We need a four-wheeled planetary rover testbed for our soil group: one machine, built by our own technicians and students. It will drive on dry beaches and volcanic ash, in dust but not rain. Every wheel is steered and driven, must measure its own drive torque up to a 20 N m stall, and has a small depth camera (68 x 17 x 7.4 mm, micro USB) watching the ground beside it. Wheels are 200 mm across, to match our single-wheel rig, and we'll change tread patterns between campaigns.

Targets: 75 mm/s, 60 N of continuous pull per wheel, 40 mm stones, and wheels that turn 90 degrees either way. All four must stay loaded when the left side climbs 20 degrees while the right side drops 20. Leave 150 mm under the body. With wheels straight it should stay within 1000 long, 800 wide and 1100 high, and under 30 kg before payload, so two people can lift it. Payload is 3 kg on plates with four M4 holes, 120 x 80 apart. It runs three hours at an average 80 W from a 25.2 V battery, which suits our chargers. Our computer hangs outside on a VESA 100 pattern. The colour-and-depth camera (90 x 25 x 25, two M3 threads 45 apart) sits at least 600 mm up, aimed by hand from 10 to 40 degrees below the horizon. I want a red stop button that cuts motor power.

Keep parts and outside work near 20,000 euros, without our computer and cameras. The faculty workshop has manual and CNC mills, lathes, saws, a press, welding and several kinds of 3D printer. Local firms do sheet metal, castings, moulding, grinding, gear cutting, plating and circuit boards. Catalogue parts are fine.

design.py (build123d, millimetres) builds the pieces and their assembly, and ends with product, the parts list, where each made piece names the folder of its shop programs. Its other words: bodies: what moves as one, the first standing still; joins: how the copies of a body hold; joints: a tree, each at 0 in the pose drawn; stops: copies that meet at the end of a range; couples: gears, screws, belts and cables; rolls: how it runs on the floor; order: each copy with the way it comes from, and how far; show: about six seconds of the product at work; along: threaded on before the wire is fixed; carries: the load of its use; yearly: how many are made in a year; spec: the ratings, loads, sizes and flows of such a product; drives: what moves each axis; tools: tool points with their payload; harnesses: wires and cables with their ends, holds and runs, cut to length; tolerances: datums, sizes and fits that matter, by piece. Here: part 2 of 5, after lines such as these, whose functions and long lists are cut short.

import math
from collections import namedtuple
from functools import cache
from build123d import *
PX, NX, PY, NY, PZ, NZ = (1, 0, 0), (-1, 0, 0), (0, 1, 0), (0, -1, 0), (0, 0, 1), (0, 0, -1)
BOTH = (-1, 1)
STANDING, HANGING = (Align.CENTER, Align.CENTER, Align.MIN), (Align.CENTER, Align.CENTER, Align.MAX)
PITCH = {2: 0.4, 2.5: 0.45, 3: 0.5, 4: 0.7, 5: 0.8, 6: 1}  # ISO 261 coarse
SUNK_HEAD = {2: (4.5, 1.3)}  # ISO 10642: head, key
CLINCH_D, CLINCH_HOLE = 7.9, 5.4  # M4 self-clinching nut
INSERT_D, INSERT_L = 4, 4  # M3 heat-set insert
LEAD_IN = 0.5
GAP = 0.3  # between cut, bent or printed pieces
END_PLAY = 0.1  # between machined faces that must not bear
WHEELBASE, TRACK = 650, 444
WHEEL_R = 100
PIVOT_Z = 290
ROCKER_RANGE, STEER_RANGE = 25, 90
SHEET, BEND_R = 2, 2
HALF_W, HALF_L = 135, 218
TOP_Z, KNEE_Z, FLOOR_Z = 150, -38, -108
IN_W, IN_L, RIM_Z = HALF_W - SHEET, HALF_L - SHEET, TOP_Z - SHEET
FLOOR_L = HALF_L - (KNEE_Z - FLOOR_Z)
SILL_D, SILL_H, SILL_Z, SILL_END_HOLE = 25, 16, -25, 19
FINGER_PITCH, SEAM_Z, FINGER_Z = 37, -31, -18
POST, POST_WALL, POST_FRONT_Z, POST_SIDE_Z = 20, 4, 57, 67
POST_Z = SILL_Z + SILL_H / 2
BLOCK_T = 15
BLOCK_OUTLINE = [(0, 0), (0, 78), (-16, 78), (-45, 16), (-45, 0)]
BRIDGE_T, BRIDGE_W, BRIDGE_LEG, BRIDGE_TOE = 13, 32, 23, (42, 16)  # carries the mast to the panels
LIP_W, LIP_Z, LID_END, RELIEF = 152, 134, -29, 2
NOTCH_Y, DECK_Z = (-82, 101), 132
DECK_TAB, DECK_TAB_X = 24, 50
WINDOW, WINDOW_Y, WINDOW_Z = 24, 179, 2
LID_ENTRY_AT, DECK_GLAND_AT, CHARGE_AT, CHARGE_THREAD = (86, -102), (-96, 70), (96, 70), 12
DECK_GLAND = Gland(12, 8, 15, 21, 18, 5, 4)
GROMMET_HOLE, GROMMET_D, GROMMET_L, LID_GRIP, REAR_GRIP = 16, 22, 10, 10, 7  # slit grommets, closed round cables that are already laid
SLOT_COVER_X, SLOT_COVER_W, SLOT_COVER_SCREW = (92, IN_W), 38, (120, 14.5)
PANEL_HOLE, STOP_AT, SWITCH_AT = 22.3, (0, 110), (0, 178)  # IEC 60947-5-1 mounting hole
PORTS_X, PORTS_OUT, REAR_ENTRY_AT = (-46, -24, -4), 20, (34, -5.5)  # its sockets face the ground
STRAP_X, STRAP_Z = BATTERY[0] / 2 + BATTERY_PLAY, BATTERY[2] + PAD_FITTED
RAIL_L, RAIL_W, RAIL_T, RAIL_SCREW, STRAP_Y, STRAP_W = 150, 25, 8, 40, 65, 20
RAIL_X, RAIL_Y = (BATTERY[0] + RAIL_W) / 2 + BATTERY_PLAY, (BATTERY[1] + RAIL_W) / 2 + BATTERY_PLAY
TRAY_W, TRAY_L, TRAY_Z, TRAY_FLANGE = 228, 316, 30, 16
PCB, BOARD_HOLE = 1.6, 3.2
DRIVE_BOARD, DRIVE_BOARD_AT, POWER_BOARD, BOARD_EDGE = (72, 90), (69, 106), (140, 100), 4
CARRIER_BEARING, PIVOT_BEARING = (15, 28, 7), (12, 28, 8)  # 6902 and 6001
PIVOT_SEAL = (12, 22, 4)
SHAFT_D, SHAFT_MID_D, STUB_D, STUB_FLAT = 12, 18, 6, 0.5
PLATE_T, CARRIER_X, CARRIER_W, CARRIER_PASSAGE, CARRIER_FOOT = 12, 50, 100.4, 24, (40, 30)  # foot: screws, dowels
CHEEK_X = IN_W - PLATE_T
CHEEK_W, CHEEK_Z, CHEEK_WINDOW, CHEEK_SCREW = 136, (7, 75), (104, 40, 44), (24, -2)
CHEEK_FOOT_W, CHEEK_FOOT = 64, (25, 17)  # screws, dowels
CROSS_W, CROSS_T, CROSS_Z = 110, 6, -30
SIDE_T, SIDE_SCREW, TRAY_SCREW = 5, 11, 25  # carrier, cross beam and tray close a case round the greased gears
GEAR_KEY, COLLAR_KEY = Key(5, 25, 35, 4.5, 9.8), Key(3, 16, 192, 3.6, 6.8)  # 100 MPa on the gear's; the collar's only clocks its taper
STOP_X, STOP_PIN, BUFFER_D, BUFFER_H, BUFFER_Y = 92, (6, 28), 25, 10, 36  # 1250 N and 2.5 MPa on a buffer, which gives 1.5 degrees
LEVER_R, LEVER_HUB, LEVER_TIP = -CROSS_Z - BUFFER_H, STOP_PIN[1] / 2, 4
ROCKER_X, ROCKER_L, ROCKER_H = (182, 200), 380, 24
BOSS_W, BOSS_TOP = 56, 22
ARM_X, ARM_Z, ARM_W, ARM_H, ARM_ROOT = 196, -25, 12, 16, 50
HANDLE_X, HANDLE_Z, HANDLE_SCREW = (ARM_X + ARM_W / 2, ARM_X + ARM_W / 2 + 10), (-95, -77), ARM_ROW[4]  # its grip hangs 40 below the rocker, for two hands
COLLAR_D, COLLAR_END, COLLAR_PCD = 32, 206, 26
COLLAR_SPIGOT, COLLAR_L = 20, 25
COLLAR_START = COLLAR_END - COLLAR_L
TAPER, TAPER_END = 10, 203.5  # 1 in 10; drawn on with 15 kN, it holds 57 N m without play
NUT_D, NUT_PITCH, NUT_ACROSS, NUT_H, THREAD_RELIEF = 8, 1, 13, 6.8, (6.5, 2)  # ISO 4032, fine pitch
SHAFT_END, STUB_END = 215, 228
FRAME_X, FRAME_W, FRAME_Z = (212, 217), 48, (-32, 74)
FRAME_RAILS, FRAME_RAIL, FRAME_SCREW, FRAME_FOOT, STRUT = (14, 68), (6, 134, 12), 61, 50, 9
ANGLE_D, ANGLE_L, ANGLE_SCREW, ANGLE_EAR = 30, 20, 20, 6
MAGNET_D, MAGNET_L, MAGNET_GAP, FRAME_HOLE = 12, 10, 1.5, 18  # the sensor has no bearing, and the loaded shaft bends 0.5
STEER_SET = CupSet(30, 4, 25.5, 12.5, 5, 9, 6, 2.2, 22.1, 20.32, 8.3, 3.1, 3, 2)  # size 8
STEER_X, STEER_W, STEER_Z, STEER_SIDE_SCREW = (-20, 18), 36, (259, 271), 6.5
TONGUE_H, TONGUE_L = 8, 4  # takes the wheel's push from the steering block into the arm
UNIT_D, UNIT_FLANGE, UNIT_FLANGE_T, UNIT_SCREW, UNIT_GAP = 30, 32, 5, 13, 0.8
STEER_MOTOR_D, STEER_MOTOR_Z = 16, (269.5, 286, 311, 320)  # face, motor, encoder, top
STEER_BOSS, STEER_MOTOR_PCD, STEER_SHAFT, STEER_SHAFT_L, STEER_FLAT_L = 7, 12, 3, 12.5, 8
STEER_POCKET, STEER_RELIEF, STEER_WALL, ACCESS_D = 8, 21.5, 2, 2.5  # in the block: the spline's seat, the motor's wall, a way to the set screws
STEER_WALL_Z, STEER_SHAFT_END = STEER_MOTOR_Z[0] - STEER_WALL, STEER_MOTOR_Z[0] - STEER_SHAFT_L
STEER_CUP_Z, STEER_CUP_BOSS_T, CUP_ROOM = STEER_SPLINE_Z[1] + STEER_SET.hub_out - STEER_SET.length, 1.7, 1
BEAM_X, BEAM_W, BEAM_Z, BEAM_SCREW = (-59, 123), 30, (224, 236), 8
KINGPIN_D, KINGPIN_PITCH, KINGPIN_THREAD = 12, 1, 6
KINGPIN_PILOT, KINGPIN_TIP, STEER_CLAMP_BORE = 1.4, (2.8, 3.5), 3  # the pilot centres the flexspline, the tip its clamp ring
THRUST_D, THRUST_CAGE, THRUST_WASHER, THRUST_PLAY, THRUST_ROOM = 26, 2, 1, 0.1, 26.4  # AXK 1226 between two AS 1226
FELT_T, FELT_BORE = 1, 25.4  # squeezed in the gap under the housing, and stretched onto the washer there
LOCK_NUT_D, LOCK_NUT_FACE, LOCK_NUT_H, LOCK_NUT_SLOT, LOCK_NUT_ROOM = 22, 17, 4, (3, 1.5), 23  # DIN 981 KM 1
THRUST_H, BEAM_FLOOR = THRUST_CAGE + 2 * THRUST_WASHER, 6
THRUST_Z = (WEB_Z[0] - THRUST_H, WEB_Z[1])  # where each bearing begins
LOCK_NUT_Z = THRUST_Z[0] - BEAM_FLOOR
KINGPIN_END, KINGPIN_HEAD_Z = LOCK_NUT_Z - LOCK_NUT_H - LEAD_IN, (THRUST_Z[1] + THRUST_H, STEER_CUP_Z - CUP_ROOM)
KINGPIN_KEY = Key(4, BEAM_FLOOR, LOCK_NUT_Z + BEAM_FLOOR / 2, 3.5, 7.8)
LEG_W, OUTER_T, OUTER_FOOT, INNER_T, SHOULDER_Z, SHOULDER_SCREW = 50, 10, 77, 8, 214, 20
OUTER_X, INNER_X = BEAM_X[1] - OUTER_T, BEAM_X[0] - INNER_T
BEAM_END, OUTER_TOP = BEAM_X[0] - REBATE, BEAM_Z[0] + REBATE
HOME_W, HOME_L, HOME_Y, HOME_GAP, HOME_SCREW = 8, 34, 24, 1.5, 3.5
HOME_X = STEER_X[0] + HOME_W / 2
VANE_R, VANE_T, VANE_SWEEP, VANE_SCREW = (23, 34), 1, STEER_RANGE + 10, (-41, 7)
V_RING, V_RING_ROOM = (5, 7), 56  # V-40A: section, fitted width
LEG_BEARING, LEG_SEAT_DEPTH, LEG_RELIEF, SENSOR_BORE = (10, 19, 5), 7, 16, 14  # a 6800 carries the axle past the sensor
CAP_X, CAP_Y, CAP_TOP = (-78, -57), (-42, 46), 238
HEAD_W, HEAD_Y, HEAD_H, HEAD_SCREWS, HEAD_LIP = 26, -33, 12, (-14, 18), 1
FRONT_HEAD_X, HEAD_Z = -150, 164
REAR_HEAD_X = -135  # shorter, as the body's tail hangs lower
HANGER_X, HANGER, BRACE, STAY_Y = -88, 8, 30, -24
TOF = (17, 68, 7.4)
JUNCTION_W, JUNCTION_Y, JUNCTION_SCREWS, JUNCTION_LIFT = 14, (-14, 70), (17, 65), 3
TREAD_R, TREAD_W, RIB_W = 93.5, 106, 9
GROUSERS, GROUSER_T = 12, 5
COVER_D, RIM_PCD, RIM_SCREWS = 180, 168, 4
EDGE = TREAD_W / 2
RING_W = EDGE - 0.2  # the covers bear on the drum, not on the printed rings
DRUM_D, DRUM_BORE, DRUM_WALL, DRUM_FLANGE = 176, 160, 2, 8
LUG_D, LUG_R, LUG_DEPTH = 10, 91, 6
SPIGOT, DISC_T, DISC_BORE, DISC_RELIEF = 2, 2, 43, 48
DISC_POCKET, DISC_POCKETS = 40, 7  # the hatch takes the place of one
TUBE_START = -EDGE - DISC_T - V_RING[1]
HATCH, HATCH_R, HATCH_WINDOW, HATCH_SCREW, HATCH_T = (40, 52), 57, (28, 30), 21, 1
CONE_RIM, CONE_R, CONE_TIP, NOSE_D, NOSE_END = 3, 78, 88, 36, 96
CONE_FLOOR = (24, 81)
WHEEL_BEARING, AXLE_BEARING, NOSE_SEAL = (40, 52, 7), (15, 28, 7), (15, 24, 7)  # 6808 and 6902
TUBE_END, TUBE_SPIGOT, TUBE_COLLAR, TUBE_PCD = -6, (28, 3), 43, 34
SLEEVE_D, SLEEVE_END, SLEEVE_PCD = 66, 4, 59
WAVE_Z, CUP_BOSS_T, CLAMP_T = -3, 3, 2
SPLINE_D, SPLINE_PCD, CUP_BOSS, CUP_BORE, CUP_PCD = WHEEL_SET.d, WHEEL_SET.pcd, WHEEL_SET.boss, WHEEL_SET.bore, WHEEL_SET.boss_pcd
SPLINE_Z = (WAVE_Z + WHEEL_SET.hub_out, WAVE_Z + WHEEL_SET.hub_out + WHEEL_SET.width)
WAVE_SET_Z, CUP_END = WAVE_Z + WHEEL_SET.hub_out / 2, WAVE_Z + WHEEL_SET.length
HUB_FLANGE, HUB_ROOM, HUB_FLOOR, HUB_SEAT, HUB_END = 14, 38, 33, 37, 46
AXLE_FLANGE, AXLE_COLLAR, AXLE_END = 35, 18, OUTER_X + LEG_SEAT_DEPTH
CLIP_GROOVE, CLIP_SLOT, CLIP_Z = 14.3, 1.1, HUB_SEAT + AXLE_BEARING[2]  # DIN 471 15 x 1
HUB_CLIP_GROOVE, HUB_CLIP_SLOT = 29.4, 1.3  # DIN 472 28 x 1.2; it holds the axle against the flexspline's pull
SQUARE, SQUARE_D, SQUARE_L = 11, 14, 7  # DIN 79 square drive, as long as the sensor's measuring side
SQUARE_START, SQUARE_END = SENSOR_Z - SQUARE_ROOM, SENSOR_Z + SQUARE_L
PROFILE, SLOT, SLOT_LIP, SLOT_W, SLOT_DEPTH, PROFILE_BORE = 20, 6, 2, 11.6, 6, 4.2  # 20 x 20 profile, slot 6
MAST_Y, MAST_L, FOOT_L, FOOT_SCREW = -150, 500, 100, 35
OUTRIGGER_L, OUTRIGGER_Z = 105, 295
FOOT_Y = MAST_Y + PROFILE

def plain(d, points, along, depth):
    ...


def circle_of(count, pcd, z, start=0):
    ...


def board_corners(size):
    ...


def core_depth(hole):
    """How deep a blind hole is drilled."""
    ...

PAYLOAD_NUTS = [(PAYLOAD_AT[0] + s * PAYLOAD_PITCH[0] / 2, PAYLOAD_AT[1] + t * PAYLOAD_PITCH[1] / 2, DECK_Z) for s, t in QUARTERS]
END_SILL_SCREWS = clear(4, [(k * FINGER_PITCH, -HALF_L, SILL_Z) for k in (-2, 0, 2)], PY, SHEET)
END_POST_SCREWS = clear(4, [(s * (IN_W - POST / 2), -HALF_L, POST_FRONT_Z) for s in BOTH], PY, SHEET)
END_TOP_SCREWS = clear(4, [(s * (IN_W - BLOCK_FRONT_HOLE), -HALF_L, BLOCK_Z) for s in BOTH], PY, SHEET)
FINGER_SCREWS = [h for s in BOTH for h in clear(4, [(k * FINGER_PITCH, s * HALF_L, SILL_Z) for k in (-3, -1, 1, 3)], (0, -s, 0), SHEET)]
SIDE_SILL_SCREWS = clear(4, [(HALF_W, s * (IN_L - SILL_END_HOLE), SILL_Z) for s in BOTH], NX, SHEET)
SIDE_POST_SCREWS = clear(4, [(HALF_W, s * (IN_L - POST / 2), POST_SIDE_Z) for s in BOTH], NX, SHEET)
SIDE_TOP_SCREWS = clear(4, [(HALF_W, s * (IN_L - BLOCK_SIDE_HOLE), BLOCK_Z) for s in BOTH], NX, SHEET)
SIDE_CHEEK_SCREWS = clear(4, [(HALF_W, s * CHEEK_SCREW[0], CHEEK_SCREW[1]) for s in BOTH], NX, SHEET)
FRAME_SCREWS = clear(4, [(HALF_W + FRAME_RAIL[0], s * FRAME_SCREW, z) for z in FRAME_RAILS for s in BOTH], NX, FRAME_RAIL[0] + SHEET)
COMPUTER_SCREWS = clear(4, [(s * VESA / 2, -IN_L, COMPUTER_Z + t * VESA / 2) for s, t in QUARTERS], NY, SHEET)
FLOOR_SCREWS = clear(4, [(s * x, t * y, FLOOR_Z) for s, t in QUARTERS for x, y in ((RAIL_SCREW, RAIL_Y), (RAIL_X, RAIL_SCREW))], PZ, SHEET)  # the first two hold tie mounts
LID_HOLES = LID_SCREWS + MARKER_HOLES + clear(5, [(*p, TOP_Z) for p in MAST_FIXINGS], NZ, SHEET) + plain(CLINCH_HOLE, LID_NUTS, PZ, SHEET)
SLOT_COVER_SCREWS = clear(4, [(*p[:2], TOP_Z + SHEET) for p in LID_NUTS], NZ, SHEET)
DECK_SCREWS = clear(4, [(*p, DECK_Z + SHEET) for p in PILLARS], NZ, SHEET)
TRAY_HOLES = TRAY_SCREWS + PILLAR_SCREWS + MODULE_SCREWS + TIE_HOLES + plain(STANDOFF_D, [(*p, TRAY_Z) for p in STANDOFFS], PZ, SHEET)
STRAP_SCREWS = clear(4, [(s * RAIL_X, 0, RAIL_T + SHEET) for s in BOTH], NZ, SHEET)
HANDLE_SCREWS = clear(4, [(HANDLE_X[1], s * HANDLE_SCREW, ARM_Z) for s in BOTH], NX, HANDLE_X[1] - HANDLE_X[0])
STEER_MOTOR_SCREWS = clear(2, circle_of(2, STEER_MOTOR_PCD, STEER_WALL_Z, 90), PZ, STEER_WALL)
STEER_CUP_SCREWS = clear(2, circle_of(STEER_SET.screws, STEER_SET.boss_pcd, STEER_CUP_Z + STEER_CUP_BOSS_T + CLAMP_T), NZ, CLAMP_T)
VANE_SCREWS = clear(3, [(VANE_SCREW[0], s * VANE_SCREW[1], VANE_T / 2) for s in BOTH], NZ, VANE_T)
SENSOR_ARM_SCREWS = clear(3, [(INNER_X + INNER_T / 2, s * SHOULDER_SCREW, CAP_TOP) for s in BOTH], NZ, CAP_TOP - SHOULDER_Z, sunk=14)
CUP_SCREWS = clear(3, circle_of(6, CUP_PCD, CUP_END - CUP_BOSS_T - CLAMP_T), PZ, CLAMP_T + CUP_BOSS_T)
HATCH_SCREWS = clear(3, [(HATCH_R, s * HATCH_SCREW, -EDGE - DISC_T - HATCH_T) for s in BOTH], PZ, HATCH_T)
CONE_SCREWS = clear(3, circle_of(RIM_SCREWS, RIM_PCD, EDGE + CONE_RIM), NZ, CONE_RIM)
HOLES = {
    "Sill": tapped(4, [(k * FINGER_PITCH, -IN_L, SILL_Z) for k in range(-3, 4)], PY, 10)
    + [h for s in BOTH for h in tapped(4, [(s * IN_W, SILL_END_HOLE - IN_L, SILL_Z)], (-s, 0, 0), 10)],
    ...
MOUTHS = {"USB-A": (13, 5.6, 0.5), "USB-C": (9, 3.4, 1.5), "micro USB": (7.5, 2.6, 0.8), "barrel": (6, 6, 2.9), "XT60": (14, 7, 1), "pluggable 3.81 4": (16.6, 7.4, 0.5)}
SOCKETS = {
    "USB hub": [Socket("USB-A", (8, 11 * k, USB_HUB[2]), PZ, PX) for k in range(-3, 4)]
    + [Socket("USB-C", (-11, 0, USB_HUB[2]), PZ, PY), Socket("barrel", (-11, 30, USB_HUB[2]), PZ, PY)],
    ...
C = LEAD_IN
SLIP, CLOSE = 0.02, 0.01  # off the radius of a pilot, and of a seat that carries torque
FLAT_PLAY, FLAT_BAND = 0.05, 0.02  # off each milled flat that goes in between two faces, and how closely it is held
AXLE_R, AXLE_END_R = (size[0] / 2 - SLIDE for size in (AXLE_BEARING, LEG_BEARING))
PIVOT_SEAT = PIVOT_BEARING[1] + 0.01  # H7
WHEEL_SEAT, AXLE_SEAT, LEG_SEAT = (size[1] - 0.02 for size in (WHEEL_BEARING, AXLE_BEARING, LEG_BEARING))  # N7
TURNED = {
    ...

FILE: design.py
    "Hub": ([(SLEEVE_D / 2, SLEEVE_END, C), (SLEEVE_D / 2, HUB_FLANGE, C), (SPLINE_D / 2, HUB_FLANGE), (SPLINE_D / 2, HUB_END, 5)],
            [(SPLINE_D / 2, SLEEVE_END, C), (SPLINE_D / 2, SPLINE_Z[1]), (HUB_ROOM / 2, SPLINE_Z[1], 0.3), (HUB_ROOM / 2, HUB_FLOOR), (AXLE_SEAT / 2, HUB_FLOOR, C),
             (AXLE_SEAT / 2, HUB_SEAT + AXLE_BEARING[2]), (NOSE_SEAL[1] / 2, HUB_SEAT + AXLE_BEARING[2]), (NOSE_SEAL[1] / 2, HUB_END)]),
    "Axle": ([(CUP_BORE / 2 - CLOSE, CUP_END - CUP_BOSS_T + C, C), (CUP_BORE / 2 - CLOSE, CUP_END), (CUP_BOSS / 2, CUP_END, 0.3), (CUP_BOSS / 2, AXLE_FLANGE, C),
              (AXLE_COLLAR / 2, AXLE_FLANGE), (AXLE_COLLAR / 2, HUB_SEAT), (AXLE_R, HUB_SEAT), (AXLE_R, SQUARE_START - 2),
              (SQUARE_D / 2, SQUARE_START), (SQUARE_D / 2, SQUARE_END, 0.3), (AXLE_END_R, SQUARE_END), (AXLE_END_R, AXLE_END, C)], []),
    "Drum": ([(DRUM_D / 2, -EDGE, C), (DRUM_D / 2, EDGE, C)],
             [(DRUM_BORE / 2, -EDGE, C), (DRUM_BORE / 2, DRUM_FLANGE - EDGE), (DRUM_D / 2 - DRUM_WALL, DRUM_FLANGE - EDGE),
              (DRUM_D / 2 - DRUM_WALL, EDGE - DRUM_FLANGE), (DRUM_BORE / 2, EDGE - DRUM_FLANGE), (DRUM_BORE / 2, EDGE, C)]),
    "Cone": ([(DRUM_BORE / 2 - 0.05, EDGE - SPIGOT, C), (DRUM_BORE / 2 - 0.05, EDGE), (COVER_D / 2, EDGE), (COVER_D / 2, EDGE + CONE_RIM, C),
              (CONE_R, EDGE + CONE_RIM), (NOSE_D / 2, CONE_TIP), (NOSE_D / 2, NOSE_END, C)],
             [(CONE_R - 1, EDGE - SPIGOT), (CONE_R - 1, EDGE + 1), CONE_FLOOR, (AXLE_SEAT / 2, CONE_FLOOR[1], C),
              (AXLE_SEAT / 2, CONE_TIP), (NOSE_SEAL[1] / 2, CONE_TIP), (NOSE_SEAL[1] / 2, NOSE_END, C)]),
}


# ---------------------------------------------------------------- features, used inside a BuildPart
def block(xs, ys, zs, mode=Mode.ADD):
    """A box between two values on each axis."""
    with Locations((sum(xs) / 2, sum(ys) / 2, sum(zs) / 2)):
        Box(*(abs(b - a) for a, b in (xs, ys, zs)), mode=mode)


def round_bar(d, start, end, plane=Plane.XY, at=(0, 0), mode=Mode.ADD):
    """A cylinder along the plane's normal."""
    with Locations(plane.location * Pos(*at, (start + end) / 2)):
        Cylinder(d / 2, abs(end - start), mode=mode)


def strut(start, end, width, height):
    """A bar between two points, its width level."""
    way = Vector(end) - Vector(start)
    with Locations(Plane(start, x_dir=way.cross(Vector(PZ)), z_dir=way)):
        Box(width, height, way.length, align=STANDING)


def mouth(hole):
    return Plane(hole.at, z_dir=-Vector(hole.along)).location


def drill(holes):
    for hole in holes:
        with Locations(mouth(hole)):
            Cylinder(hole.d / 2, hole.depth, align=HANGING, mode=Mode.SUBTRACT)
            if hole.head:
                Cylinder(hole.head[0] / 2, hole.head[1], align=HANGING, mode=Mode.SUBTRACT)
            if not hole.through and hole.kind == "ream":
                with Locations((0, 0, -hole.depth)):  # the drill's point
                    Cone(0, hole.d / 2 - 0.1, 0.3 * (hole.d - 0.2), align=HANGING, mode=Mode.SUBTRACT)
            elif not hole.through:
                Cylinder((hole.d - PITCH[hole.d]) / 2, core_depth(hole), align=HANGING, mode=Mode.SUBTRACT)


def sink_sockets(name):
    for socket in SOCKETS[name]:
        with BuildSketch(Plane(socket.at, x_dir=socket.row, z_dir=socket.out)) as opening:
            RectangleRounded(*MOUTHS[socket.by])
        extrude(opening.sketch, -6, mode=Mode.SUBTRACT)


def outline(points, plane=Plane.XY):
    """A closed sketch through (u, v) or (u, v, corner radius)."""
    with BuildSketch(plane) as sketch:
        with BuildLine():
            Polyline(*[p[:2] for p in points], close=True)
        make_face()
        for u, v, radius in (p for p in points if len(p) == 3):
            fillet(sketch.vertices().sort_by_distance((u, v, 0))[0], radius)
    return sketch.sketch


def half_section(outside, inside=()):
    """The sketch to revolve about z; both lists run the same way along the axis."""
    points = [*outside, *(inside[::-1] if inside else [(0, outside[-1][1]), (0, outside[0][1])])]
    with BuildSketch(Plane.XZ) as sketch:
        with BuildLine():
            Polyline(*[p[:2] for p in points], close=True)
        make_face()
        for r, z, size in (p for p in points if len(p) == 3):
            chamfer(sketch.vertices().sort_by_distance((r, z, 0))[0], size)
    return sketch.sketch


def ring_section(bore, outer, start, end, edge=0.3):
    return half_section([(outer / 2, start, edge), (outer / 2, end, edge)], [(bore / 2, start, edge), (bore / 2, end, edge)] if bore else ())


def lip_section(plane, depth):
    """A flange bent down from a sheet whose top is v = 0, with its outer face at u = 0."""
    out = BEND_R + SHEET
    return outline([(-out - 1, 0), (0, 0, out), (0, -depth), (-SHEET, -depth), (-SHEET, -SHEET, BEND_R), (-out - 1, -SHEET)], plane)


def mirrored(points):
    """The points and their mirror images in u, once round."""
    return [*points, *[(-p[0], *p[1:]) for p in points[::-1]]]


def key_floor(key):
    """The floor of a keyway on the -x side of a shaft along z."""
    return Plane((-key.floor, 0, key.middle), x_dir=PZ, z_dir=NX)


def key_seat(key):
    with BuildSketch(key_floor(key)) as sketch:
        SlotOverall(key.length, key.width)
    return sketch.sketch


def hub_keyway(key, start, end):
    block((-key.top, 0), (-key.width / 2, key.width / 2), (start, end), Mode.SUBTRACT)


def groove(d, start, width):
    """Turned into a shaft along z."""
    with BuildSketch(Plane.XY.offset(start)) as sketch:
        Circle(d)
        Circle(d / 2, mode=Mode.SUBTRACT)
    extrude(sketch.sketch, width, mode=Mode.SUBTRACT)


# ---------------------------------------------------------------- body shell
def end_panel():
    with BuildPart() as panel:
        block((GAP - IN_W, IN_W - GAP), (-HALF_L, -IN_L), (SEAM_Z + GAP, RIM_Z))
        block((-LIP_W / 2, LIP_W / 2), (-HALF_L, -IN_L), (LIP_Z, RIM_Z), Mode.SUBTRACT)  # for the lid's lip
        for s in BOTH:  # for the belly pan's fingers
            for near, far in ((0.5 * FINGER_PITCH, 1.5 * FINGER_PITCH), (2.5 * FINGER_PITCH, IN_W)):
                block((s * (near - GAP), s * (far + GAP)), (-HALF_L, -IN_L), (SEAM_Z, FINGER_Z + GAP), Mode.SUBTRACT)
        drill(END_SILL_SCREWS + END_POST_SCREWS + END_TOP_SCREWS)
    return panel.part


def make_front_panel():
    return end_panel()


def make_rear_panel():
    with BuildPart() as panel:
        add(end_panel())
        block((-LIP_W / 2, LIP_W / 2), (-HALF_L, -IN_L), (LIP_Z, RIM_Z))  # its top edge is plain
        with BuildSketch(Plane.XZ.offset(IN_L)):  # a hole for the computer's leads and slots for the deck's tabs
            with Locations(REAR_ENTRY_AT):
                Circle(GROMMET_HOLE / 2)
            with Locations(*[(s * DECK_TAB_X, DECK_Z + SHEET / 2) for s in BOTH]):
                SlotCenterToCenter(DECK_TAB, SHEET + 2 * GAP)
        extrude(amount=SHEET, mode=Mode.SUBTRACT)
        drill(COMPUTER_SCREWS)
    return panel.part


def make_side_panel():
    with BuildPart() as panel:
        extrude(outline(mirrored([(FLOOR_L, FLOOR_Z, 4), (HALF_L, KNEE_Z, 4), (HALF_L, RIM_Z)]), Plane.YZ.offset(IN_W)), SHEET, dir=PX)
        block((IN_W, HALF_W), NOTCH_Y, (DECK_Z, RIM_Z), Mode.SUBTRACT)
        with BuildSketch(Plane.YZ.offset(IN_W)):
            with Locations(*[(s * WINDOW_Y, WINDOW_Z) for s in BOTH]):
                RectangleRounded(WINDOW, WINDOW, 2)  # cable windows
            Circle(SHAFT_MID_D / 2)
        extrude(amount=SHEET, mode=Mode.SUBTRACT)
        drill(SIDE_SILL_SCREWS + SIDE_POST_SCREWS + SIDE_TOP_SCREWS + SIDE_CHEEK_SCREWS + FRAME_SCREWS)
    return panel.part


def make_belly_pan():
    step = SHEET * math.tan(math.radians(22.5))
    half = [(FLOOR_L, FLOOR_Z, BEND_R + SHEET), (HALF_L, KNEE_Z, BEND_R + SHEET), (HALF_L, FINGER_Z),
            (IN_L, FINGER_Z), (IN_L, KNEE_Z + step, BEND_R), (FLOOR_L - step, FLOOR_Z + SHEET, BEND_R)]
    with BuildPart() as pan:
        extrude(outline(mirrored(half), Plane.YZ), IN_W - GAP, both=True)
        for k in (-2, 0, 2):  # gaps between the fingers
            block(((k - 0.5) * FINGER_PITCH, (k + 0.5) * FINGER_PITCH), (-HALF_L, HALF_L), (SEAM_Z, FINGER_Z), Mode.SUBTRACT)
        drill(FINGER_SCREWS + FLOOR_SCREWS)
    return pan.part


LID_SIDE_LIP = (NOTCH_Y[0] + GAP, LID_END - 3 * SHEET)
LID_LIPS = [  # middle of the outer edge, the way it faces, length
    ((0, -HALF_L), NY, LIP_W - 2 * GAP), ((0, LID_END), PY, 2 * (HALF_W - 3 * SHEET)),
    *[((s * HALF_W, sum(LID_SIDE_LIP) / 2), (s, 0, 0), LID_SIDE_LIP[1] - LID_SIDE_LIP[0]) for s in BOTH]]


def lid_flat():
    """What stays flat of the front lid: cut back to each bend, with reliefs."""
    zone = BEND_R + SHEET
    with BuildSketch(Plane.XY.offset(RIM_Z)) as sketch:
        with Locations((0, (LID_END - HALF_L) / 2)):
            Rectangle(2 * HALF_W, HALF_L + LID_END)
        for at, way, length in LID_LIPS:
            with Locations(Plane((*at, 0), x_dir=way, z_dir=PZ).location):
                Rectangle(2 * zone, length, mode=Mode.SUBTRACT)
                with Locations(*[(0, s * (length + RELIEF) / 2) for s in BOTH]):
                    Rectangle(2 * (zone + RELIEF), RELIEF, mode=Mode.SUBTRACT)
        with Locations(*[(s * HALF_W, LID_END) for s in BOTH]):
            Rectangle(2 * (zone + RELIEF), 2 * (zone + RELIEF), mode=Mode.SUBTRACT)
        with Locations((HALF_W, LID_ENTRY_AT[1])):  # the laid cables enter this slot from the side
            SlotCenterToCenter(2 * (HALF_W - LID_ENTRY_AT[0]), GROMMET_HOLE, mode=Mode.SUBTRACT)
    return sketch.sketch


def make_front_lid():
    with BuildPart() as lid:
        extrude(lid_flat(), SHEET, dir=PZ)
        for at, way, length in LID_LIPS:
            across = Plane((*at, TOP_Z), x_dir=way, z_dir=Vector(way).cross(Vector(PZ)))
            extrude(lip_section(across, TOP_Z - LIP_Z - GAP), length / 2, both=True)
        drill(LID_HOLES)
    return lid.part


def make_slot_cover():
    y, tongue = LID_ENTRY_AT[1], GROMMET_HOLE / 2 - GAP
    with BuildPart() as cover:
        block(SLOT_COVER_X, (y - SLOT_COVER_W / 2, y + SLOT_COVER_W / 2), (TOP_Z, TOP_Z + SHEET))
        fillet(cover.edges().filter_by(Axis.Z), 3)
        block((SLOT_COVER_X[0], HALF_W), (y - tongue, y + tongue), (RIM_Z + GAP, TOP_Z + SHEET))
        round_bar(GROMMET_D, RIM_Z, TOP_Z + SHEET, at=LID_ENTRY_AT, mode=Mode.SUBTRACT)
        drill(SLOT_COVER_SCREWS)
    return cover.part


def make_rear_deck():
    (_, far), (near_x, _), (far_x, near) = BLOCK_OUTLINE[1:4]
    half = [(HALF_W, LID_END - 2 * SHEET), (HALF_W, NOTCH_Y[1] - GAP), (IN_W - GAP, NOTCH_Y[1] - GAP), (IN_W - GAP, IN_L - far - 1),
            (IN_W + near_x - 1, IN_L - far - 1), (IN_W + far_x - 1, IN_L - near - 1), (IN_W + far_x - 1, IN_L - GAP)]
    with BuildPart() as deck:
        extrude(outline(mirrored(half), Plane.XY.offset(DECK_Z)), SHEET, dir=PZ)
        for s in BOTH:  # tabs that rest in the rear panel
            block((s * DECK_TAB_X - DECK_TAB / 2, s * DECK_TAB_X + DECK_TAB / 2), (IN_L - GAP, HALF_L), (DECK_Z, DECK_Z + SHEET))
        drill(DECK_SCREWS + plain(PANEL_HOLE, [(*p, DECK_Z) for p in (STOP_AT, SWITCH_AT)], PZ, SHEET) + plain(CLINCH_HOLE, PAYLOAD_NUTS, PZ, SHEET))
        drill(plain(DECK_GLAND.thread + GAP, [(*DECK_GLAND_AT, DECK_Z)], PZ, SHEET) + plain(CHARGE_THREAD + GAP, [(*CHARGE_AT, DECK_Z)], PZ, SHEET))
    return deck.part


# ---------------------------------------------------------------- body frame
def make_sill():
    with BuildPart() as sill:
        block((-IN_W, IN_W), (-IN_L, SILL_D - IN_L), (POST_Z - SILL_H, POST_Z))
        drill(HOLES["Sill"])
    return sill.part


def make_corner_post():
    with BuildPart() as post:
        with BuildSketch(Plane.XY.offset(POST_Z)):
            Rectangle(POST, POST)
            Rectangle(POST - 2 * POST_WALL, POST - 2 * POST_WALL, mode=Mode.SUBTRACT)
        extrude(amount=RIM_Z - BLOCK_T - POST_Z)
        drill(HOLES["Corner post"])
    return post.part


def make_corner_block():
    with BuildPart() as gusset:
        extrude(outline([(*p, 1) for p in BLOCK_OUTLINE]), BLOCK_T / 2, both=True)
        drill(HOLES["Corner block"])
    return gusset.part


def make_mast_bridge():
    near, far = ((MAST_Y + FOOT_Y + s * BRIDGE_W) / 2 for s in BOTH)
    leg, toe, heel = IN_W - BRIDGE_LEG, IN_W - BRIDGE_TOE[0], BRIDGE_TOE[1] - IN_L
    half = [(leg, near, 8), (leg, heel, 8), (toe, heel, 3), (toe, -IN_L, 1), (IN_W, -IN_L, 1), (IN_W, far, 1)]
    with BuildPart() as bridge:
        extrude(outline(mirrored(half), Plane.XY.offset(RIM_Z)), BRIDGE_T, dir=NZ)
        drill(HOLES["Mast bridge"])
    return bridge.part


def make_floor_rail():
    with BuildPart() as rail:
        Box(RAIL_W, RAIL_L, RAIL_T, align=STANDING)
        drill(HOLES["Floor rail"])
    return rail.part


def make_battery_strap():
    side, top, toe = STRAP_X, STRAP_Z, RAIL_X + RAIL_W / 2
    half = [(side, top, BEND_R), (side, RAIL_T, BEND_R + SHEET), (toe, RAIL_T), (toe, RAIL_T + SHEET),
            (side + SHEET, RAIL_T + SHEET, BEND_R), (side + SHEET, top + SHEET, BEND_R + SHEET)]
    with BuildPart() as strap:
        extrude(outline(mirrored(half), Plane.XZ), STRAP_W / 2, both=True)
        drill(STRAP_SCREWS)
    return strap.part


def make_tray():
    edge, top = TRAY_W / 2, TRAY_Z + TRAY_FLANGE
    half = [(edge, TRAY_Z, BEND_R + SHEET), (edge, top), (edge - SHEET, top), (edge - SHEET, TRAY_Z + SHEET, BEND_R)]
    with BuildPart() as tray:
        extrude(outline(mirrored(half), Plane.XZ), TRAY_L / 2, both=True)
        drill(TRAY_HOLES)
    return tray.part


def bare_board(xs, ys, holes):
    with BuildPart() as board:
        block(xs, ys, (0, PCB))
        drill(plain(BOARD_HOLE, [(*p, 0) for p in holes], PZ, PCB))
    return board.part


def make_drive_board():
    return bare_board(*[(-v / 2, v / 2) for v in DRIVE_BOARD], board_corners(DRIVE_BOARD))


def make_power_board():
    return bare_board(*[(-v / 2, v / 2) for v in POWER_BOARD], board_corners(POWER_BOARD))


def make_junction_board():
    return bare_board((-JUNCTION_W / 2, JUNCTION_W / 2), JUNCTION_Y, [(0, y) for y in JUNCTION_SCREWS])


# ---------------------------------------------------------------- differential
def seat(d, at, along, depth):
    """A bored seat with its lead-in."""
    with Locations(Plane(at, z_dir=along)):
        Cylinder(d / 2, depth, align=STANDING, mode=Mode.SUBTRACT)
        Cone(d / 2 + 0.3, d / 2, 0.3, align=STANDING, mode=Mode.SUBTRACT)


def make_cross_beam():
    with BuildPart() as beam:
        block((GAP - IN_W, IN_W - GAP), (-CROSS_W / 2, CROSS_W / 2), (CROSS_Z - CROSS_T, CROSS_Z))
        drill(HOLES["Cross beam"])
    return beam.part


def make_pivot_cheek():
    half = [(CHEEK_FOOT_W / 2, CROSS_Z, 1), (CHEEK_FOOT_W / 2, CHEEK_Z[0], 8), (CHEEK_W / 2, CHEEK_Z[0], 4), (CHEEK_W / 2, CHEEK_Z[1], 4)]
    with BuildPart() as cheek:
        extrude(outline(mirrored(half), Plane.YZ.offset(CHEEK_X)), PLATE_T, dir=PX)
        with BuildSketch(Plane.YZ.offset(CHEEK_X)):
            with Locations((0, CHEEK_WINDOW[2])):
                RectangleRounded(*CHEEK_WINDOW[:2], 8)
        extrude(amount=PLATE_T, mode=Mode.SUBTRACT)
        seat(PIVOT_SEAT, (CHEEK_X, 0, 0), PX, PIVOT_BEARING[2])
        seat(PIVOT_SEAL[1], (IN_W, 0, 0), NX, PIVOT_SEAL[2])
        drill(HOLES["Pivot cheek"])
    return cheek.part


def make_carrier_end():
    with BuildPart() as end:
        extrude(outline(mirrored([(CARRIER_W / 2, CROSS_Z, 1), (CARRIER_W / 2, TRAY_Z, 1)]), Plane.YZ.offset(CARRIER_X)), PLATE_T, dir=PX)
        seat(PIVOT_SEAT, (CARRIER_X + PLATE_T, 0, 0), NX, CARRIER_BEARING[2])
        round_bar(CARRIER_PASSAGE, CARRIER_X, CARRIER_X + PLATE_T, Plane.YZ, mode=Mode.SUBTRACT)
        drill(HOLES["Carrier end"])
    return end.part


def make_carrier_side():
    with BuildPart() as side:
        with BuildSketch(Plane.XZ.offset(CARRIER_W / 2)):
            RectangleRounded(2 * (CARRIER_X + PLATE_T), TRAY_Z - CROSS_Z - 2 * END_PLAY, 2)
        extrude(amount=SIDE_T)
        drill(HOLES["Carrier side"])
    return side.part


def make_half_shaft():
    with BuildPart() as shaft:
        revolve(half_section(*TURNED["Half shaft"]), Axis.Z)
        groove(THREAD_RELIEF[0], TAPER_END, THREAD_RELIEF[1])
        for key in (GEAR_KEY, COLLAR_KEY):
            extrude(key_seat(key), key.width, mode=Mode.SUBTRACT)
        block((-STUB_D, STUB_FLAT - STUB_D / 2), (-STUB_D, STUB_D), (STUB_END - MAGNET_L, STUB_END), Mode.SUBTRACT)  # for the magnet's set screw
        drill(HOLES["Half shaft"])
    return shaft.part


def turned(name, holes=()):
    with BuildPart() as piece:
        revolve(half_section(*TURNED[name]), Axis.Z)
        drill(holes)
    return piece.part


def make_gear_spacer():
    return turned("Gear spacer")


def make_idler_pin():
    return turned("Idler pin")


def make_stop_lever():
    """At each end of the rocker's range one of its faces lands flat on a buffer."""
    tip = Vector(LEVER_R, BUFFER_Y + BUFFER_D / 2).rotate(Axis.Z, ROCKER_RANGE)
    side = [(tip.X, tip.Y, 1), (tip.X - LEVER_TIP, tip.Y, 2), (-LEVER_HUB, LEVER_HUB, 8)]
    keel = (LEVER_R / math.cos(math.radians(ROCKER_RANGE)), 0, LEVER_R)
    with BuildPart() as lever:
        extrude(outline([keel, *side, *[(x, -y, r) for x, y, r in side[::-1]]], Plane.XY.offset(STOP_X)), BUFFER_D / 2, both=True)
        seat(SHAFT_MID_D, (0, 0, STOP_X + BUFFER_D / 2), NZ, BUFFER_D)
        drill(HOLES["Stop lever"])
    return lever.part


# ---------------------------------------------------------------- rockers
def rocker_collar(name):
    with BuildPart() as collar:
        revolve(half_section(*TURNED[name]), Axis.Z)
        hub_keyway(COLLAR_KEY, COLLAR_START, COLLAR_END)
        drill(HOLES[name])
    return collar.part


def make_left_rocker_collar():
    return rocker_collar("Left rocker collar")


def make_right_rocker_collar():
    return rocker_collar("Right rocker collar")


def make_rocker_centre():
    low, high = ARM_Z - ROCKER_H / 2, ARM_Z + ROCKER_H / 2
    half = [(ROCKER_L / 2, low, 1), (ROCKER_L / 2, high, 1), (BOSS_W / 2, high, 7), (BOSS_W / 2, BOSS_TOP, 3)]
    with BuildPart() as rocker:
        extrude(outline(mirrored(half), Plane.YZ.offset(ROCKER_X[0])), ROCKER_X[1] - ROCKER_X[0], dir=PX)
        with BuildSketch(Plane.YZ.offset(ARM_X - ARM_W / 2)):  # grooves in which the arms slide
            with Locations(*[(s * ROCKER_L / 2, ARM_Z) for s in BOTH]):
                SlotCenterToCenter(ROCKER_L - 2 * ARM_ROOT, ARM_H + GAP)
        extrude(amount=ARM_W, mode=Mode.SUBTRACT)
        seat(COLLAR_SPIGOT, (ROCKER_X[1], 0, 0), NX, ROCKER_X[1] - ROCKER_X[0])
        drill(HOLES["Rocker centre"])
    return rocker.part


def make_rocker_arm():
    with BuildPart() as arm:
        block((-ARM_W / 2, ARM_W / 2), (-STEER_W / 2, WHEELBASE / 2 - ARM_ROOT), (-ARM_H / 2, ARM_H / 2))
        with BuildSketch(Plane.YZ.offset(ARM_W / 2)):  # groove for the steering block's tongue
            SlotCenterToCenter(STEER_W + 2 * GAP, TONGUE_H)
        extrude(amount=-TONGUE_L - END_PLAY, mode=Mode.SUBTRACT)
        drill(HOLES["Rocker arm"])
    return arm.part


def make_carrying_handle():
    near, far, top = HANDLE_SCREW - ARM_H / 2, HANDLE_SCREW + ARM_H / 2, ARM_Z + ARM_H / 2
    half = [(near, HANDLE_Z[1], 10), (near, top, 5), (far, top, 5), (far, HANDLE_Z[0], 14)]
    with BuildPart() as handle:
        extrude(outline(mirrored(half), Plane.YZ.offset(HANDLE_X[0])), HANDLE_X[1] - HANDLE_X[0], dir=PX)
        for face in (0, -1):  # rounded for the hands
            fillet(handle.edges().group_by(Axis.X)[face], 3)
        drill(HANDLE_SCREWS)
    return handle.part


def make_pivot_frame():
    thick, long, high = FRAME_RAIL
    with BuildPart() as frame:
        for z in FRAME_RAILS:
            block((HALF_W, HALF_W + thick), (-long / 2, long / 2), (z - high / 2, z + high / 2))
            for s in BOTH:
                strut((HALF_W + 2, s * FRAME_FOOT, z), (FRAME_X[0] + 2, s * (FRAME_W / 2 - 6), min(z + 48, FRAME_RAILS[1])), STRUT, STRUT)
        block(FRAME_X, (-FRAME_W / 2, FRAME_W / 2), FRAME_Z)
        block((HALF_W, FRAME_X[1]), (-long, long), (-long, long), Mode.INTERSECT)
        round_bar(FRAME_HOLE, *FRAME_X, Plane.YZ, mode=Mode.SUBTRACT)
        drill(plain(INSERT_D, [(FRAME_X[0], s * ANGLE_SCREW, 0) for s in BOTH], PX, FRAME_X[1] - FRAME_X[0]) + FRAME_SCREWS)
    return frame.part

# ---------------------------------------------------------------- steering and fork
def make_steering_block():
    with BuildPart() as mount:
        block((STEER_X[0] - TONGUE_L, STEER_X[1]), (-STEER_W / 2, STEER_W / 2), STEER_Z)
        fillet(mount.edges().filter_by(Axis.Z), 1)
        for s, face in zip(BOTH, STEER_Z):  # two rebates leave the tongue
            block((STEER_X[0] - TONGUE_L, STEER_X[0]), (-STEER_W, STEER_W), (face, PIVOT_Z + ARM_Z + s * (TONGUE_H / 2 - FLAT_PLAY)), Mode.SUBTRACT)
        seat(STEER_SET.d, (0, 0, STEER_Z[0]), PZ, STEER_POCKET)  # centres the circular spline and the housing
        round_bar(STEER_RELIEF, STEER_Z[0], STEER_WALL_Z, mode=Mode.SUBTRACT)  # clears the flexspline's rim
        seat(STEER_MOTOR_D + 0.5, (0, 0, STEER_Z[1]), NZ, STEER_Z[1] - STEER_MOTOR_Z[0])
        round_bar(STEER_BOSS, *STEER_Z, mode=Mode.SUBTRACT)
        drill(HOLES["Steering block"])
        with Locations(*[h.at for h in STEER_MOTOR_SCREWS]):  # countersinks
            Cone(SUNK_HEAD[2][0] / 2, 1, SUNK_HEAD[2][0] / 2 - 1, align=STANDING, mode=Mode.SUBTRACT)
    return mount.part


def make_steering_housing():
    with BuildPart() as housing:
        revolve(half_section(*TURNED["Steering housing"]), Axis.Z)
        with BuildSketch(Plane.XY.offset(BEAM_Z[1])):
            RectangleRounded(UNIT_FLANGE, UNIT_FLANGE, 2)
        extrude(amount=STEER_Z[1] - BEAM_Z[1], mode=Mode.INTERSECT)
        drill(HOLES["Steering housing"])
    return housing.part


def make_kingpin():
    key = KINGPIN_KEY
    with BuildPart() as pin:
        revolve(half_section(*TURNED["Kingpin"]), Axis.Z)
        with BuildSketch(key_floor(key._replace(middle=KINGPIN_END))):  # the keyway runs out at the threaded end
            SlotCenterToCenter(2 * (THRUST_Z[0] - KINGPIN_END), key.width)
        extrude(amount=key.width, mode=Mode.SUBTRACT)
        drill(HOLES["Kingpin"])
    return pin.part


def make_kingpin_bush():
    return turned("Kingpin bush")


def make_kingpin_felt():  # greased; it keeps sand out of the bearings
    with BuildPart() as felt:
        with BuildSketch():
            Circle(UNIT_D / 2)
            Circle(FELT_BORE / 2, mode=Mode.SUBTRACT)
        extrude(amount=FELT_T / 2, both=True)
    return felt.part


def make_steering_clamp_ring():
    with BuildPart() as ring:
        with BuildSketch(Plane.XY.offset(STEER_CUP_Z + STEER_CUP_BOSS_T)):
            Circle(STEER_SET.boss / 2 + 1)
            Circle(STEER_CLAMP_BORE / 2, mode=Mode.SUBTRACT)
        extrude(amount=CLAMP_T)
        drill(STEER_CUP_SCREWS)
    return ring.part


def make_fork_beam():
    with BuildPart() as beam:
        block((BEAM_END, BEAM_X[1]), (-BEAM_W / 2, BEAM_W / 2), BEAM_Z)
        fillet(beam.edges().filter_by(Axis.Z), 1)
        block((OUTER_X, BEAM_X[1]), (-BEAM_W, BEAM_W), (BEAM_Z[0], OUTER_TOP), Mode.SUBTRACT)
        seat(THRUST_ROOM, (0, 0, BEAM_Z[1]), NZ, BEAM_Z[1] - THRUST_Z[0])  # for the lower thrust bearing
        seat(KINGPIN_D, (0, 0, THRUST_Z[0]), NZ, BEAM_FLOOR)
        seat(LOCK_NUT_ROOM, (0, 0, BEAM_Z[0]), PZ, LOCK_NUT_Z - BEAM_Z[0])  # for the kingpin's nut
        hub_keyway(KINGPIN_KEY, LOCK_NUT_Z, THRUST_Z[0])
        drill(HOLES["Fork beam"])
    return beam.part


def make_home_vane():
    """Its edge passes the home sensor at straight ahead, and it covers the sensor all the way to one side."""
    edge = math.degrees(math.atan2(HOME_Y, HOME_X))
    rays = [Vector(2 * VANE_R[1], 0).rotate(Axis.Z, edge + VANE_SWEEP * k / 2) for k in range(3)]
    with BuildPart() as vane:
        with BuildSketch() as flat:
            Circle(VANE_R[1])
            Polygon((0, 0), *rays, align=None, mode=Mode.INTERSECT)
            Rectangle(5 - VANE_SCREW[0], 2 * (VANE_SCREW[1] + 5), align=(Align.MAX, Align.CENTER))
            Circle(VANE_R[0], mode=Mode.SUBTRACT)
            fillet(flat.vertices(), 1)
        extrude(amount=VANE_T / 2, both=True)
        drill(VANE_SCREWS)
    return vane.part


def make_outer_leg():
    with BuildPart() as leg:
        extrude(outline(mirrored([(LEG_W / 2, OUTER_FOOT, 1), (LEG_W / 2, OUTER_TOP, 4)]), Plane.YZ.offset(OUTER_X)), OUTER_T, dir=PX)
        seat(LEG_SEAT, (OUTER_X, 0, WHEEL_R), PX, LEG_SEAT_DEPTH)
        round_bar(LEG_RELIEF, AXLE_END, AXLE_END + LEAD_IN, Plane.YZ, (0, WHEEL_R), Mode.SUBTRACT)
        drill(HOLES["Outer leg"])
    return leg.part


def make_inner_leg():
    half = [(LEG_W / 2, WHEEL_R), (LEG_W / 2, SHOULDER_Z, 1), (BEAM_W / 2, SHOULDER_Z, 3.5), (BEAM_W / 2, BEAM_Z[1], 1)]
    with BuildPart() as leg:
        extrude(outline(mirrored(half), Plane.YZ.offset(INNER_X)), INNER_T, dir=PX)
        round_bar(LEG_W, INNER_X, BEAM_X[0], Plane.YZ, (0, WHEEL_R))
        round_bar(V_RING_ROOM, TUBE_START, BEAM_X[0], Plane.YZ, (0, WHEEL_R), Mode.SUBTRACT)
        block((BEAM_END, BEAM_X[0]), (-BEAM_W, BEAM_W), BEAM_Z, Mode.SUBTRACT)
        seat(TUBE_SPIGOT[0], (TUBE_START, 0, WHEEL_R), NX, INNER_T)
        drill(HOLES["Inner leg"])
    return leg.part


@cache
def camera_arm(head_x):
    back = (CAP_Y[1] - HANGER, CAP_Y[1])
    low, high = HEAD_Z - HEAD_H / 2, HEAD_Z + HEAD_H / 2
    neck = BEAM_W / 2 + GAP
    with BuildPart() as arm:
        block(CAP_X, CAP_Y, (SHOULDER_Z, CAP_TOP))  # saddle on the inner leg
        block((head_x - HEAD_W / 2, head_x + HEAD_W / 2), (HEAD_Y, CAP_Y[1]), (low, high))  # camera sleeve
        fillet(arm.edges().filter_by(Axis.Y), 1.5)
        block((HANGER_X, CAP_X[0]), back, (CAP_TOP - 4 - HANGER, CAP_TOP - 4))
        block((HANGER_X - HANGER / 2, HANGER_X + HANGER / 2), back, (HEAD_Z - HANGER / 2, CAP_TOP - 4))
        block((head_x, HANGER_X), back, (HEAD_Z - HANGER / 2, HEAD_Z + HANGER / 2))
        strut((HANGER_X, sum(back) / 2, HEAD_Z + BRACE), (HANGER_X - BRACE, sum(back) / 2, HEAD_Z), HANGER, 4)
        strut((CAP_X[0] + 3, STAY_Y, SHOULDER_Z + 8), (head_x + HEAD_W / 2 - 2, STAY_Y, HEAD_Z - 1), 10, 5)
        extrude(outline(mirrored([(neck + 3, SHOULDER_Z), (neck, SHOULDER_Z + 3), (neck, CAP_TOP)]), Plane.YZ.offset(INNER_X - GAP)), 2 * INNER_T, dir=PX, mode=Mode.SUBTRACT)
        room = (head_x - HEAD_W / 2 + INSERT_L, head_x + TOF[0] / 2)  # two set screws press the camera against the outboard wall
        block(room, (HEAD_Y + HEAD_LIP, CAP_Y[1]), [HEAD_Z + s * (TOF[2] / 2 + GAP) for s in BOTH], Mode.SUBTRACT)
        block([head_x + s * (TOF[0] / 2 - HEAD_LIP) for s in BOTH], (HEAD_Y, 0), [HEAD_Z + s * (TOF[2] / 2 + GAP) for s in BOTH], Mode.SUBTRACT)  # two lips stop the camera
        block((head_x - 6, head_x + 6), (HEAD_Y + 10, HEAD_Y + 44), (low, HEAD_Z), Mode.SUBTRACT)  # lens window
        block((head_x - 4, head_x + 4), (HEAD_Y + 14, HEAD_Y + 40), (HEAD_Z, high), Mode.SUBTRACT)  # vent
        drill(SENSOR_ARM_SCREWS + plain(INSERT_D, [(head_x - HEAD_W / 2, y, HEAD_Z) for y in HEAD_SCREWS], PX, INSERT_L))
    return arm.part


def make_sensor_arm():
    return camera_arm(FRONT_HEAD_X)


def make_mirrored_sensor_arm():
    with BuildPart() as arm:
        mirror(make_sensor_arm(), Plane.XZ)
    return arm.part


def make_rear_sensor_arm():
    return camera_arm(REAR_HEAD_X)


def make_mirrored_rear_sensor_arm():
    with BuildPart() as arm:
        mirror(make_rear_sensor_arm(), Plane.XZ)
    return arm.part


# ---------------------------------------------------------------- wheel
def make_motor_tube():
    return turned("Motor tube", HOLES["Motor tube"])


def make_hub_sleeve():
    return turned("Hub sleeve", HOLES["Hub sleeve"])


def make_hub():
    with BuildPart() as hub:
        revolve(half_section(*TURNED["Hub"]), Axis.Z)
        round_bar(HUB_CLIP_GROOVE, HUB_SEAT - HUB_CLIP_SLOT, HUB_SEAT, mode=Mode.SUBTRACT)
        drill(HOLES["Hub"])
    return hub.part


def make_cone():
    return turned("Cone", CONE_SCREWS)


def make_axle():
    with BuildPart() as axle:
        revolve(half_section(*TURNED["Axle"]), Axis.Z)
        with BuildSketch(Plane.XY.offset(SQUARE_START)):  # the square that drives the torque sensor
            Circle(SQUARE_D)
            Rectangle(SQUARE - 2 * FLAT_PLAY, SQUARE - 2 * FLAT_PLAY, mode=Mode.SUBTRACT)
        extrude(amount=SQUARE_END - SQUARE_START, mode=Mode.SUBTRACT)
        groove(CLIP_GROOVE, CLIP_Z, CLIP_SLOT)
        drill(HOLES["Axle"])
    return axle.part


def make_clamp_ring():
    with BuildPart() as ring:
        with BuildSketch(Plane.XY.offset(CUP_END - CUP_BOSS_T)):
            Circle(CUP_BOSS / 2 + 1)
            Circle(CUP_BORE / 2 - 1, mode=Mode.SUBTRACT)
        extrude(amount=-CLAMP_T)
        drill(CUP_SCREWS)
    return ring.part


DRUM_NOTCHES = {1: circle_of(RIM_SCREWS, 2 * LUG_R, EDGE, 45), -1: circle_of(RIM_SCREWS, 2 * LUG_R, -EDGE, 15)}  # between the screws of each end


def make_drum():
    with BuildPart() as drum:
        revolve(half_section(*TURNED["Drum"]), Axis.Z)
        with Locations(*DRUM_NOTCHES[1], *DRUM_NOTCHES[-1]):
            Cylinder(LUG_D / 2, 2 * LUG_DEPTH, mode=Mode.SUBTRACT)
        drill(HOLES["Drum"])
    return drum.part


DISC_POCKETS_AT = circle_of(DISC_POCKETS, 2 * HATCH_R, SPIGOT - EDGE)[1:]


def make_inner_disc():
    with BuildPart() as disc:
        round_bar(COVER_D, -EDGE - DISC_T, -EDGE)
        round_bar(DRUM_BORE - 0.1, -EDGE, SPIGOT - EDGE)
        chamfer(disc.edges().group_by(Axis.Z)[-1], 0.3)
        seat(SLEEVE_D, (0, 0, SPIGOT - EDGE), NZ, SPIGOT)
        round_bar(DISC_RELIEF, -EDGE - LEAD_IN, -EDGE, mode=Mode.SUBTRACT)  # clears the bearing's inner ring
        with Locations(*DISC_POCKETS_AT):
            Cylinder(DISC_POCKET / 2, SPIGOT, align=HANGING, mode=Mode.SUBTRACT)
        with BuildSketch(Plane.XY.offset(-EDGE - DISC_T)):
            Circle(DISC_BORE / 2)
            with Locations((HATCH_R, 0)):
                RectangleRounded(*HATCH_WINDOW, 7)  # with the hatch off, sand is emptied from the drum here
        extrude(amount=DISC_T + SPIGOT, mode=Mode.SUBTRACT)
        drill(HOLES["Inner disc"])
    return disc.part


def make_disc_hatch():
    with BuildPart() as hatch:
        with BuildSketch(Plane.XY.offset(-EDGE - DISC_T)):
            with Locations((HATCH_R, 0)):
                RectangleRounded(*HATCH, 2)
        extrude(amount=-HATCH_T)
        drill(HATCH_SCREWS)
    return hatch.part


def make_tread_ring():
    bore, width, lug = DRUM_D / 2 + GAP, RING_W, LUG_D / 2 - GAP
    blade = [(TREAD_R - 1, 0), (WHEEL_R - 0.1, 0), (WHEEL_R - 0.1, width - 3), (TREAD_R + 1, width), (TREAD_R - 1, width)]
    with BuildPart() as grouser:
        extrude(outline(blade, Plane.XZ), GROUSER_T / 2, both=True)
        fillet(grouser.edges().filter_by(Axis.Z).group_by(Axis.X)[-1], 1.5)
    with BuildPart() as ring:
        revolve(outline([(bore, 0), (WHEEL_R, 0), (WHEEL_R, RIB_W / 2, 2), (TREAD_R, RIB_W / 2), (TREAD_R, width), (bore, width)], Plane.XZ), Axis.Z)
        chamfer(ring.edges().filter_by(GeomType.CIRCLE).group_by(Axis.Z)[0].sort_by(SortBy.RADIUS)[0], LEAD_IN)
        with PolarLocations(0, GROUSERS):
            add(grouser.part)
        with BuildPart():  # lugs that take the torque from the drum
            with Locations(*circle_of(RIM_SCREWS, 2 * LUG_R, width - LUG_DEPTH / 2)):
                Cylinder(lug, LUG_DEPTH / 2, align=STANDING)
                Cone(lug - 2.5, lug, 2.5, align=HANGING)
            Cylinder(bore + 1, width, align=STANDING, mode=Mode.INTERSECT)
    return ring.part


# ---------------------------------------------------------------- mast and camera mount
def profile_points():
    """The slotted profile's outline, once round."""
    face = PROFILE / 2
    slot = [(SLOT_W / 2 - 3, face - SLOT_DEPTH), (SLOT_W / 2, face - SLOT_DEPTH + 3), (SLOT_W / 2, face - SLOT_LIP), (SLOT / 2, face - SLOT_LIP), (SLOT / 2, face), (face - 0.6, face)]
    side = mirrored(slot[::-1])
    return [(u * c - v * s, u * s + v * c) for c, s in ((1, 0), (0, 1), (-1, 0), (0, -1)) for u, v in side]


def profile(length, holes=()):
    with BuildPart() as bar:
        with BuildSketch():
            Polygon(*profile_points(), align=None)
            Circle(PROFILE_BORE / 2, mode=Mode.SUBTRACT)
        extrude(amount=length)
        drill(holes)
    return bar.part


def make_mast():
    return profile(MAST_L, HOLES["Mast"])


def make_mast_foot():
    return profile(FOOT_L)


def make_outrigger():
    return profile(OUTRIGGER_L)
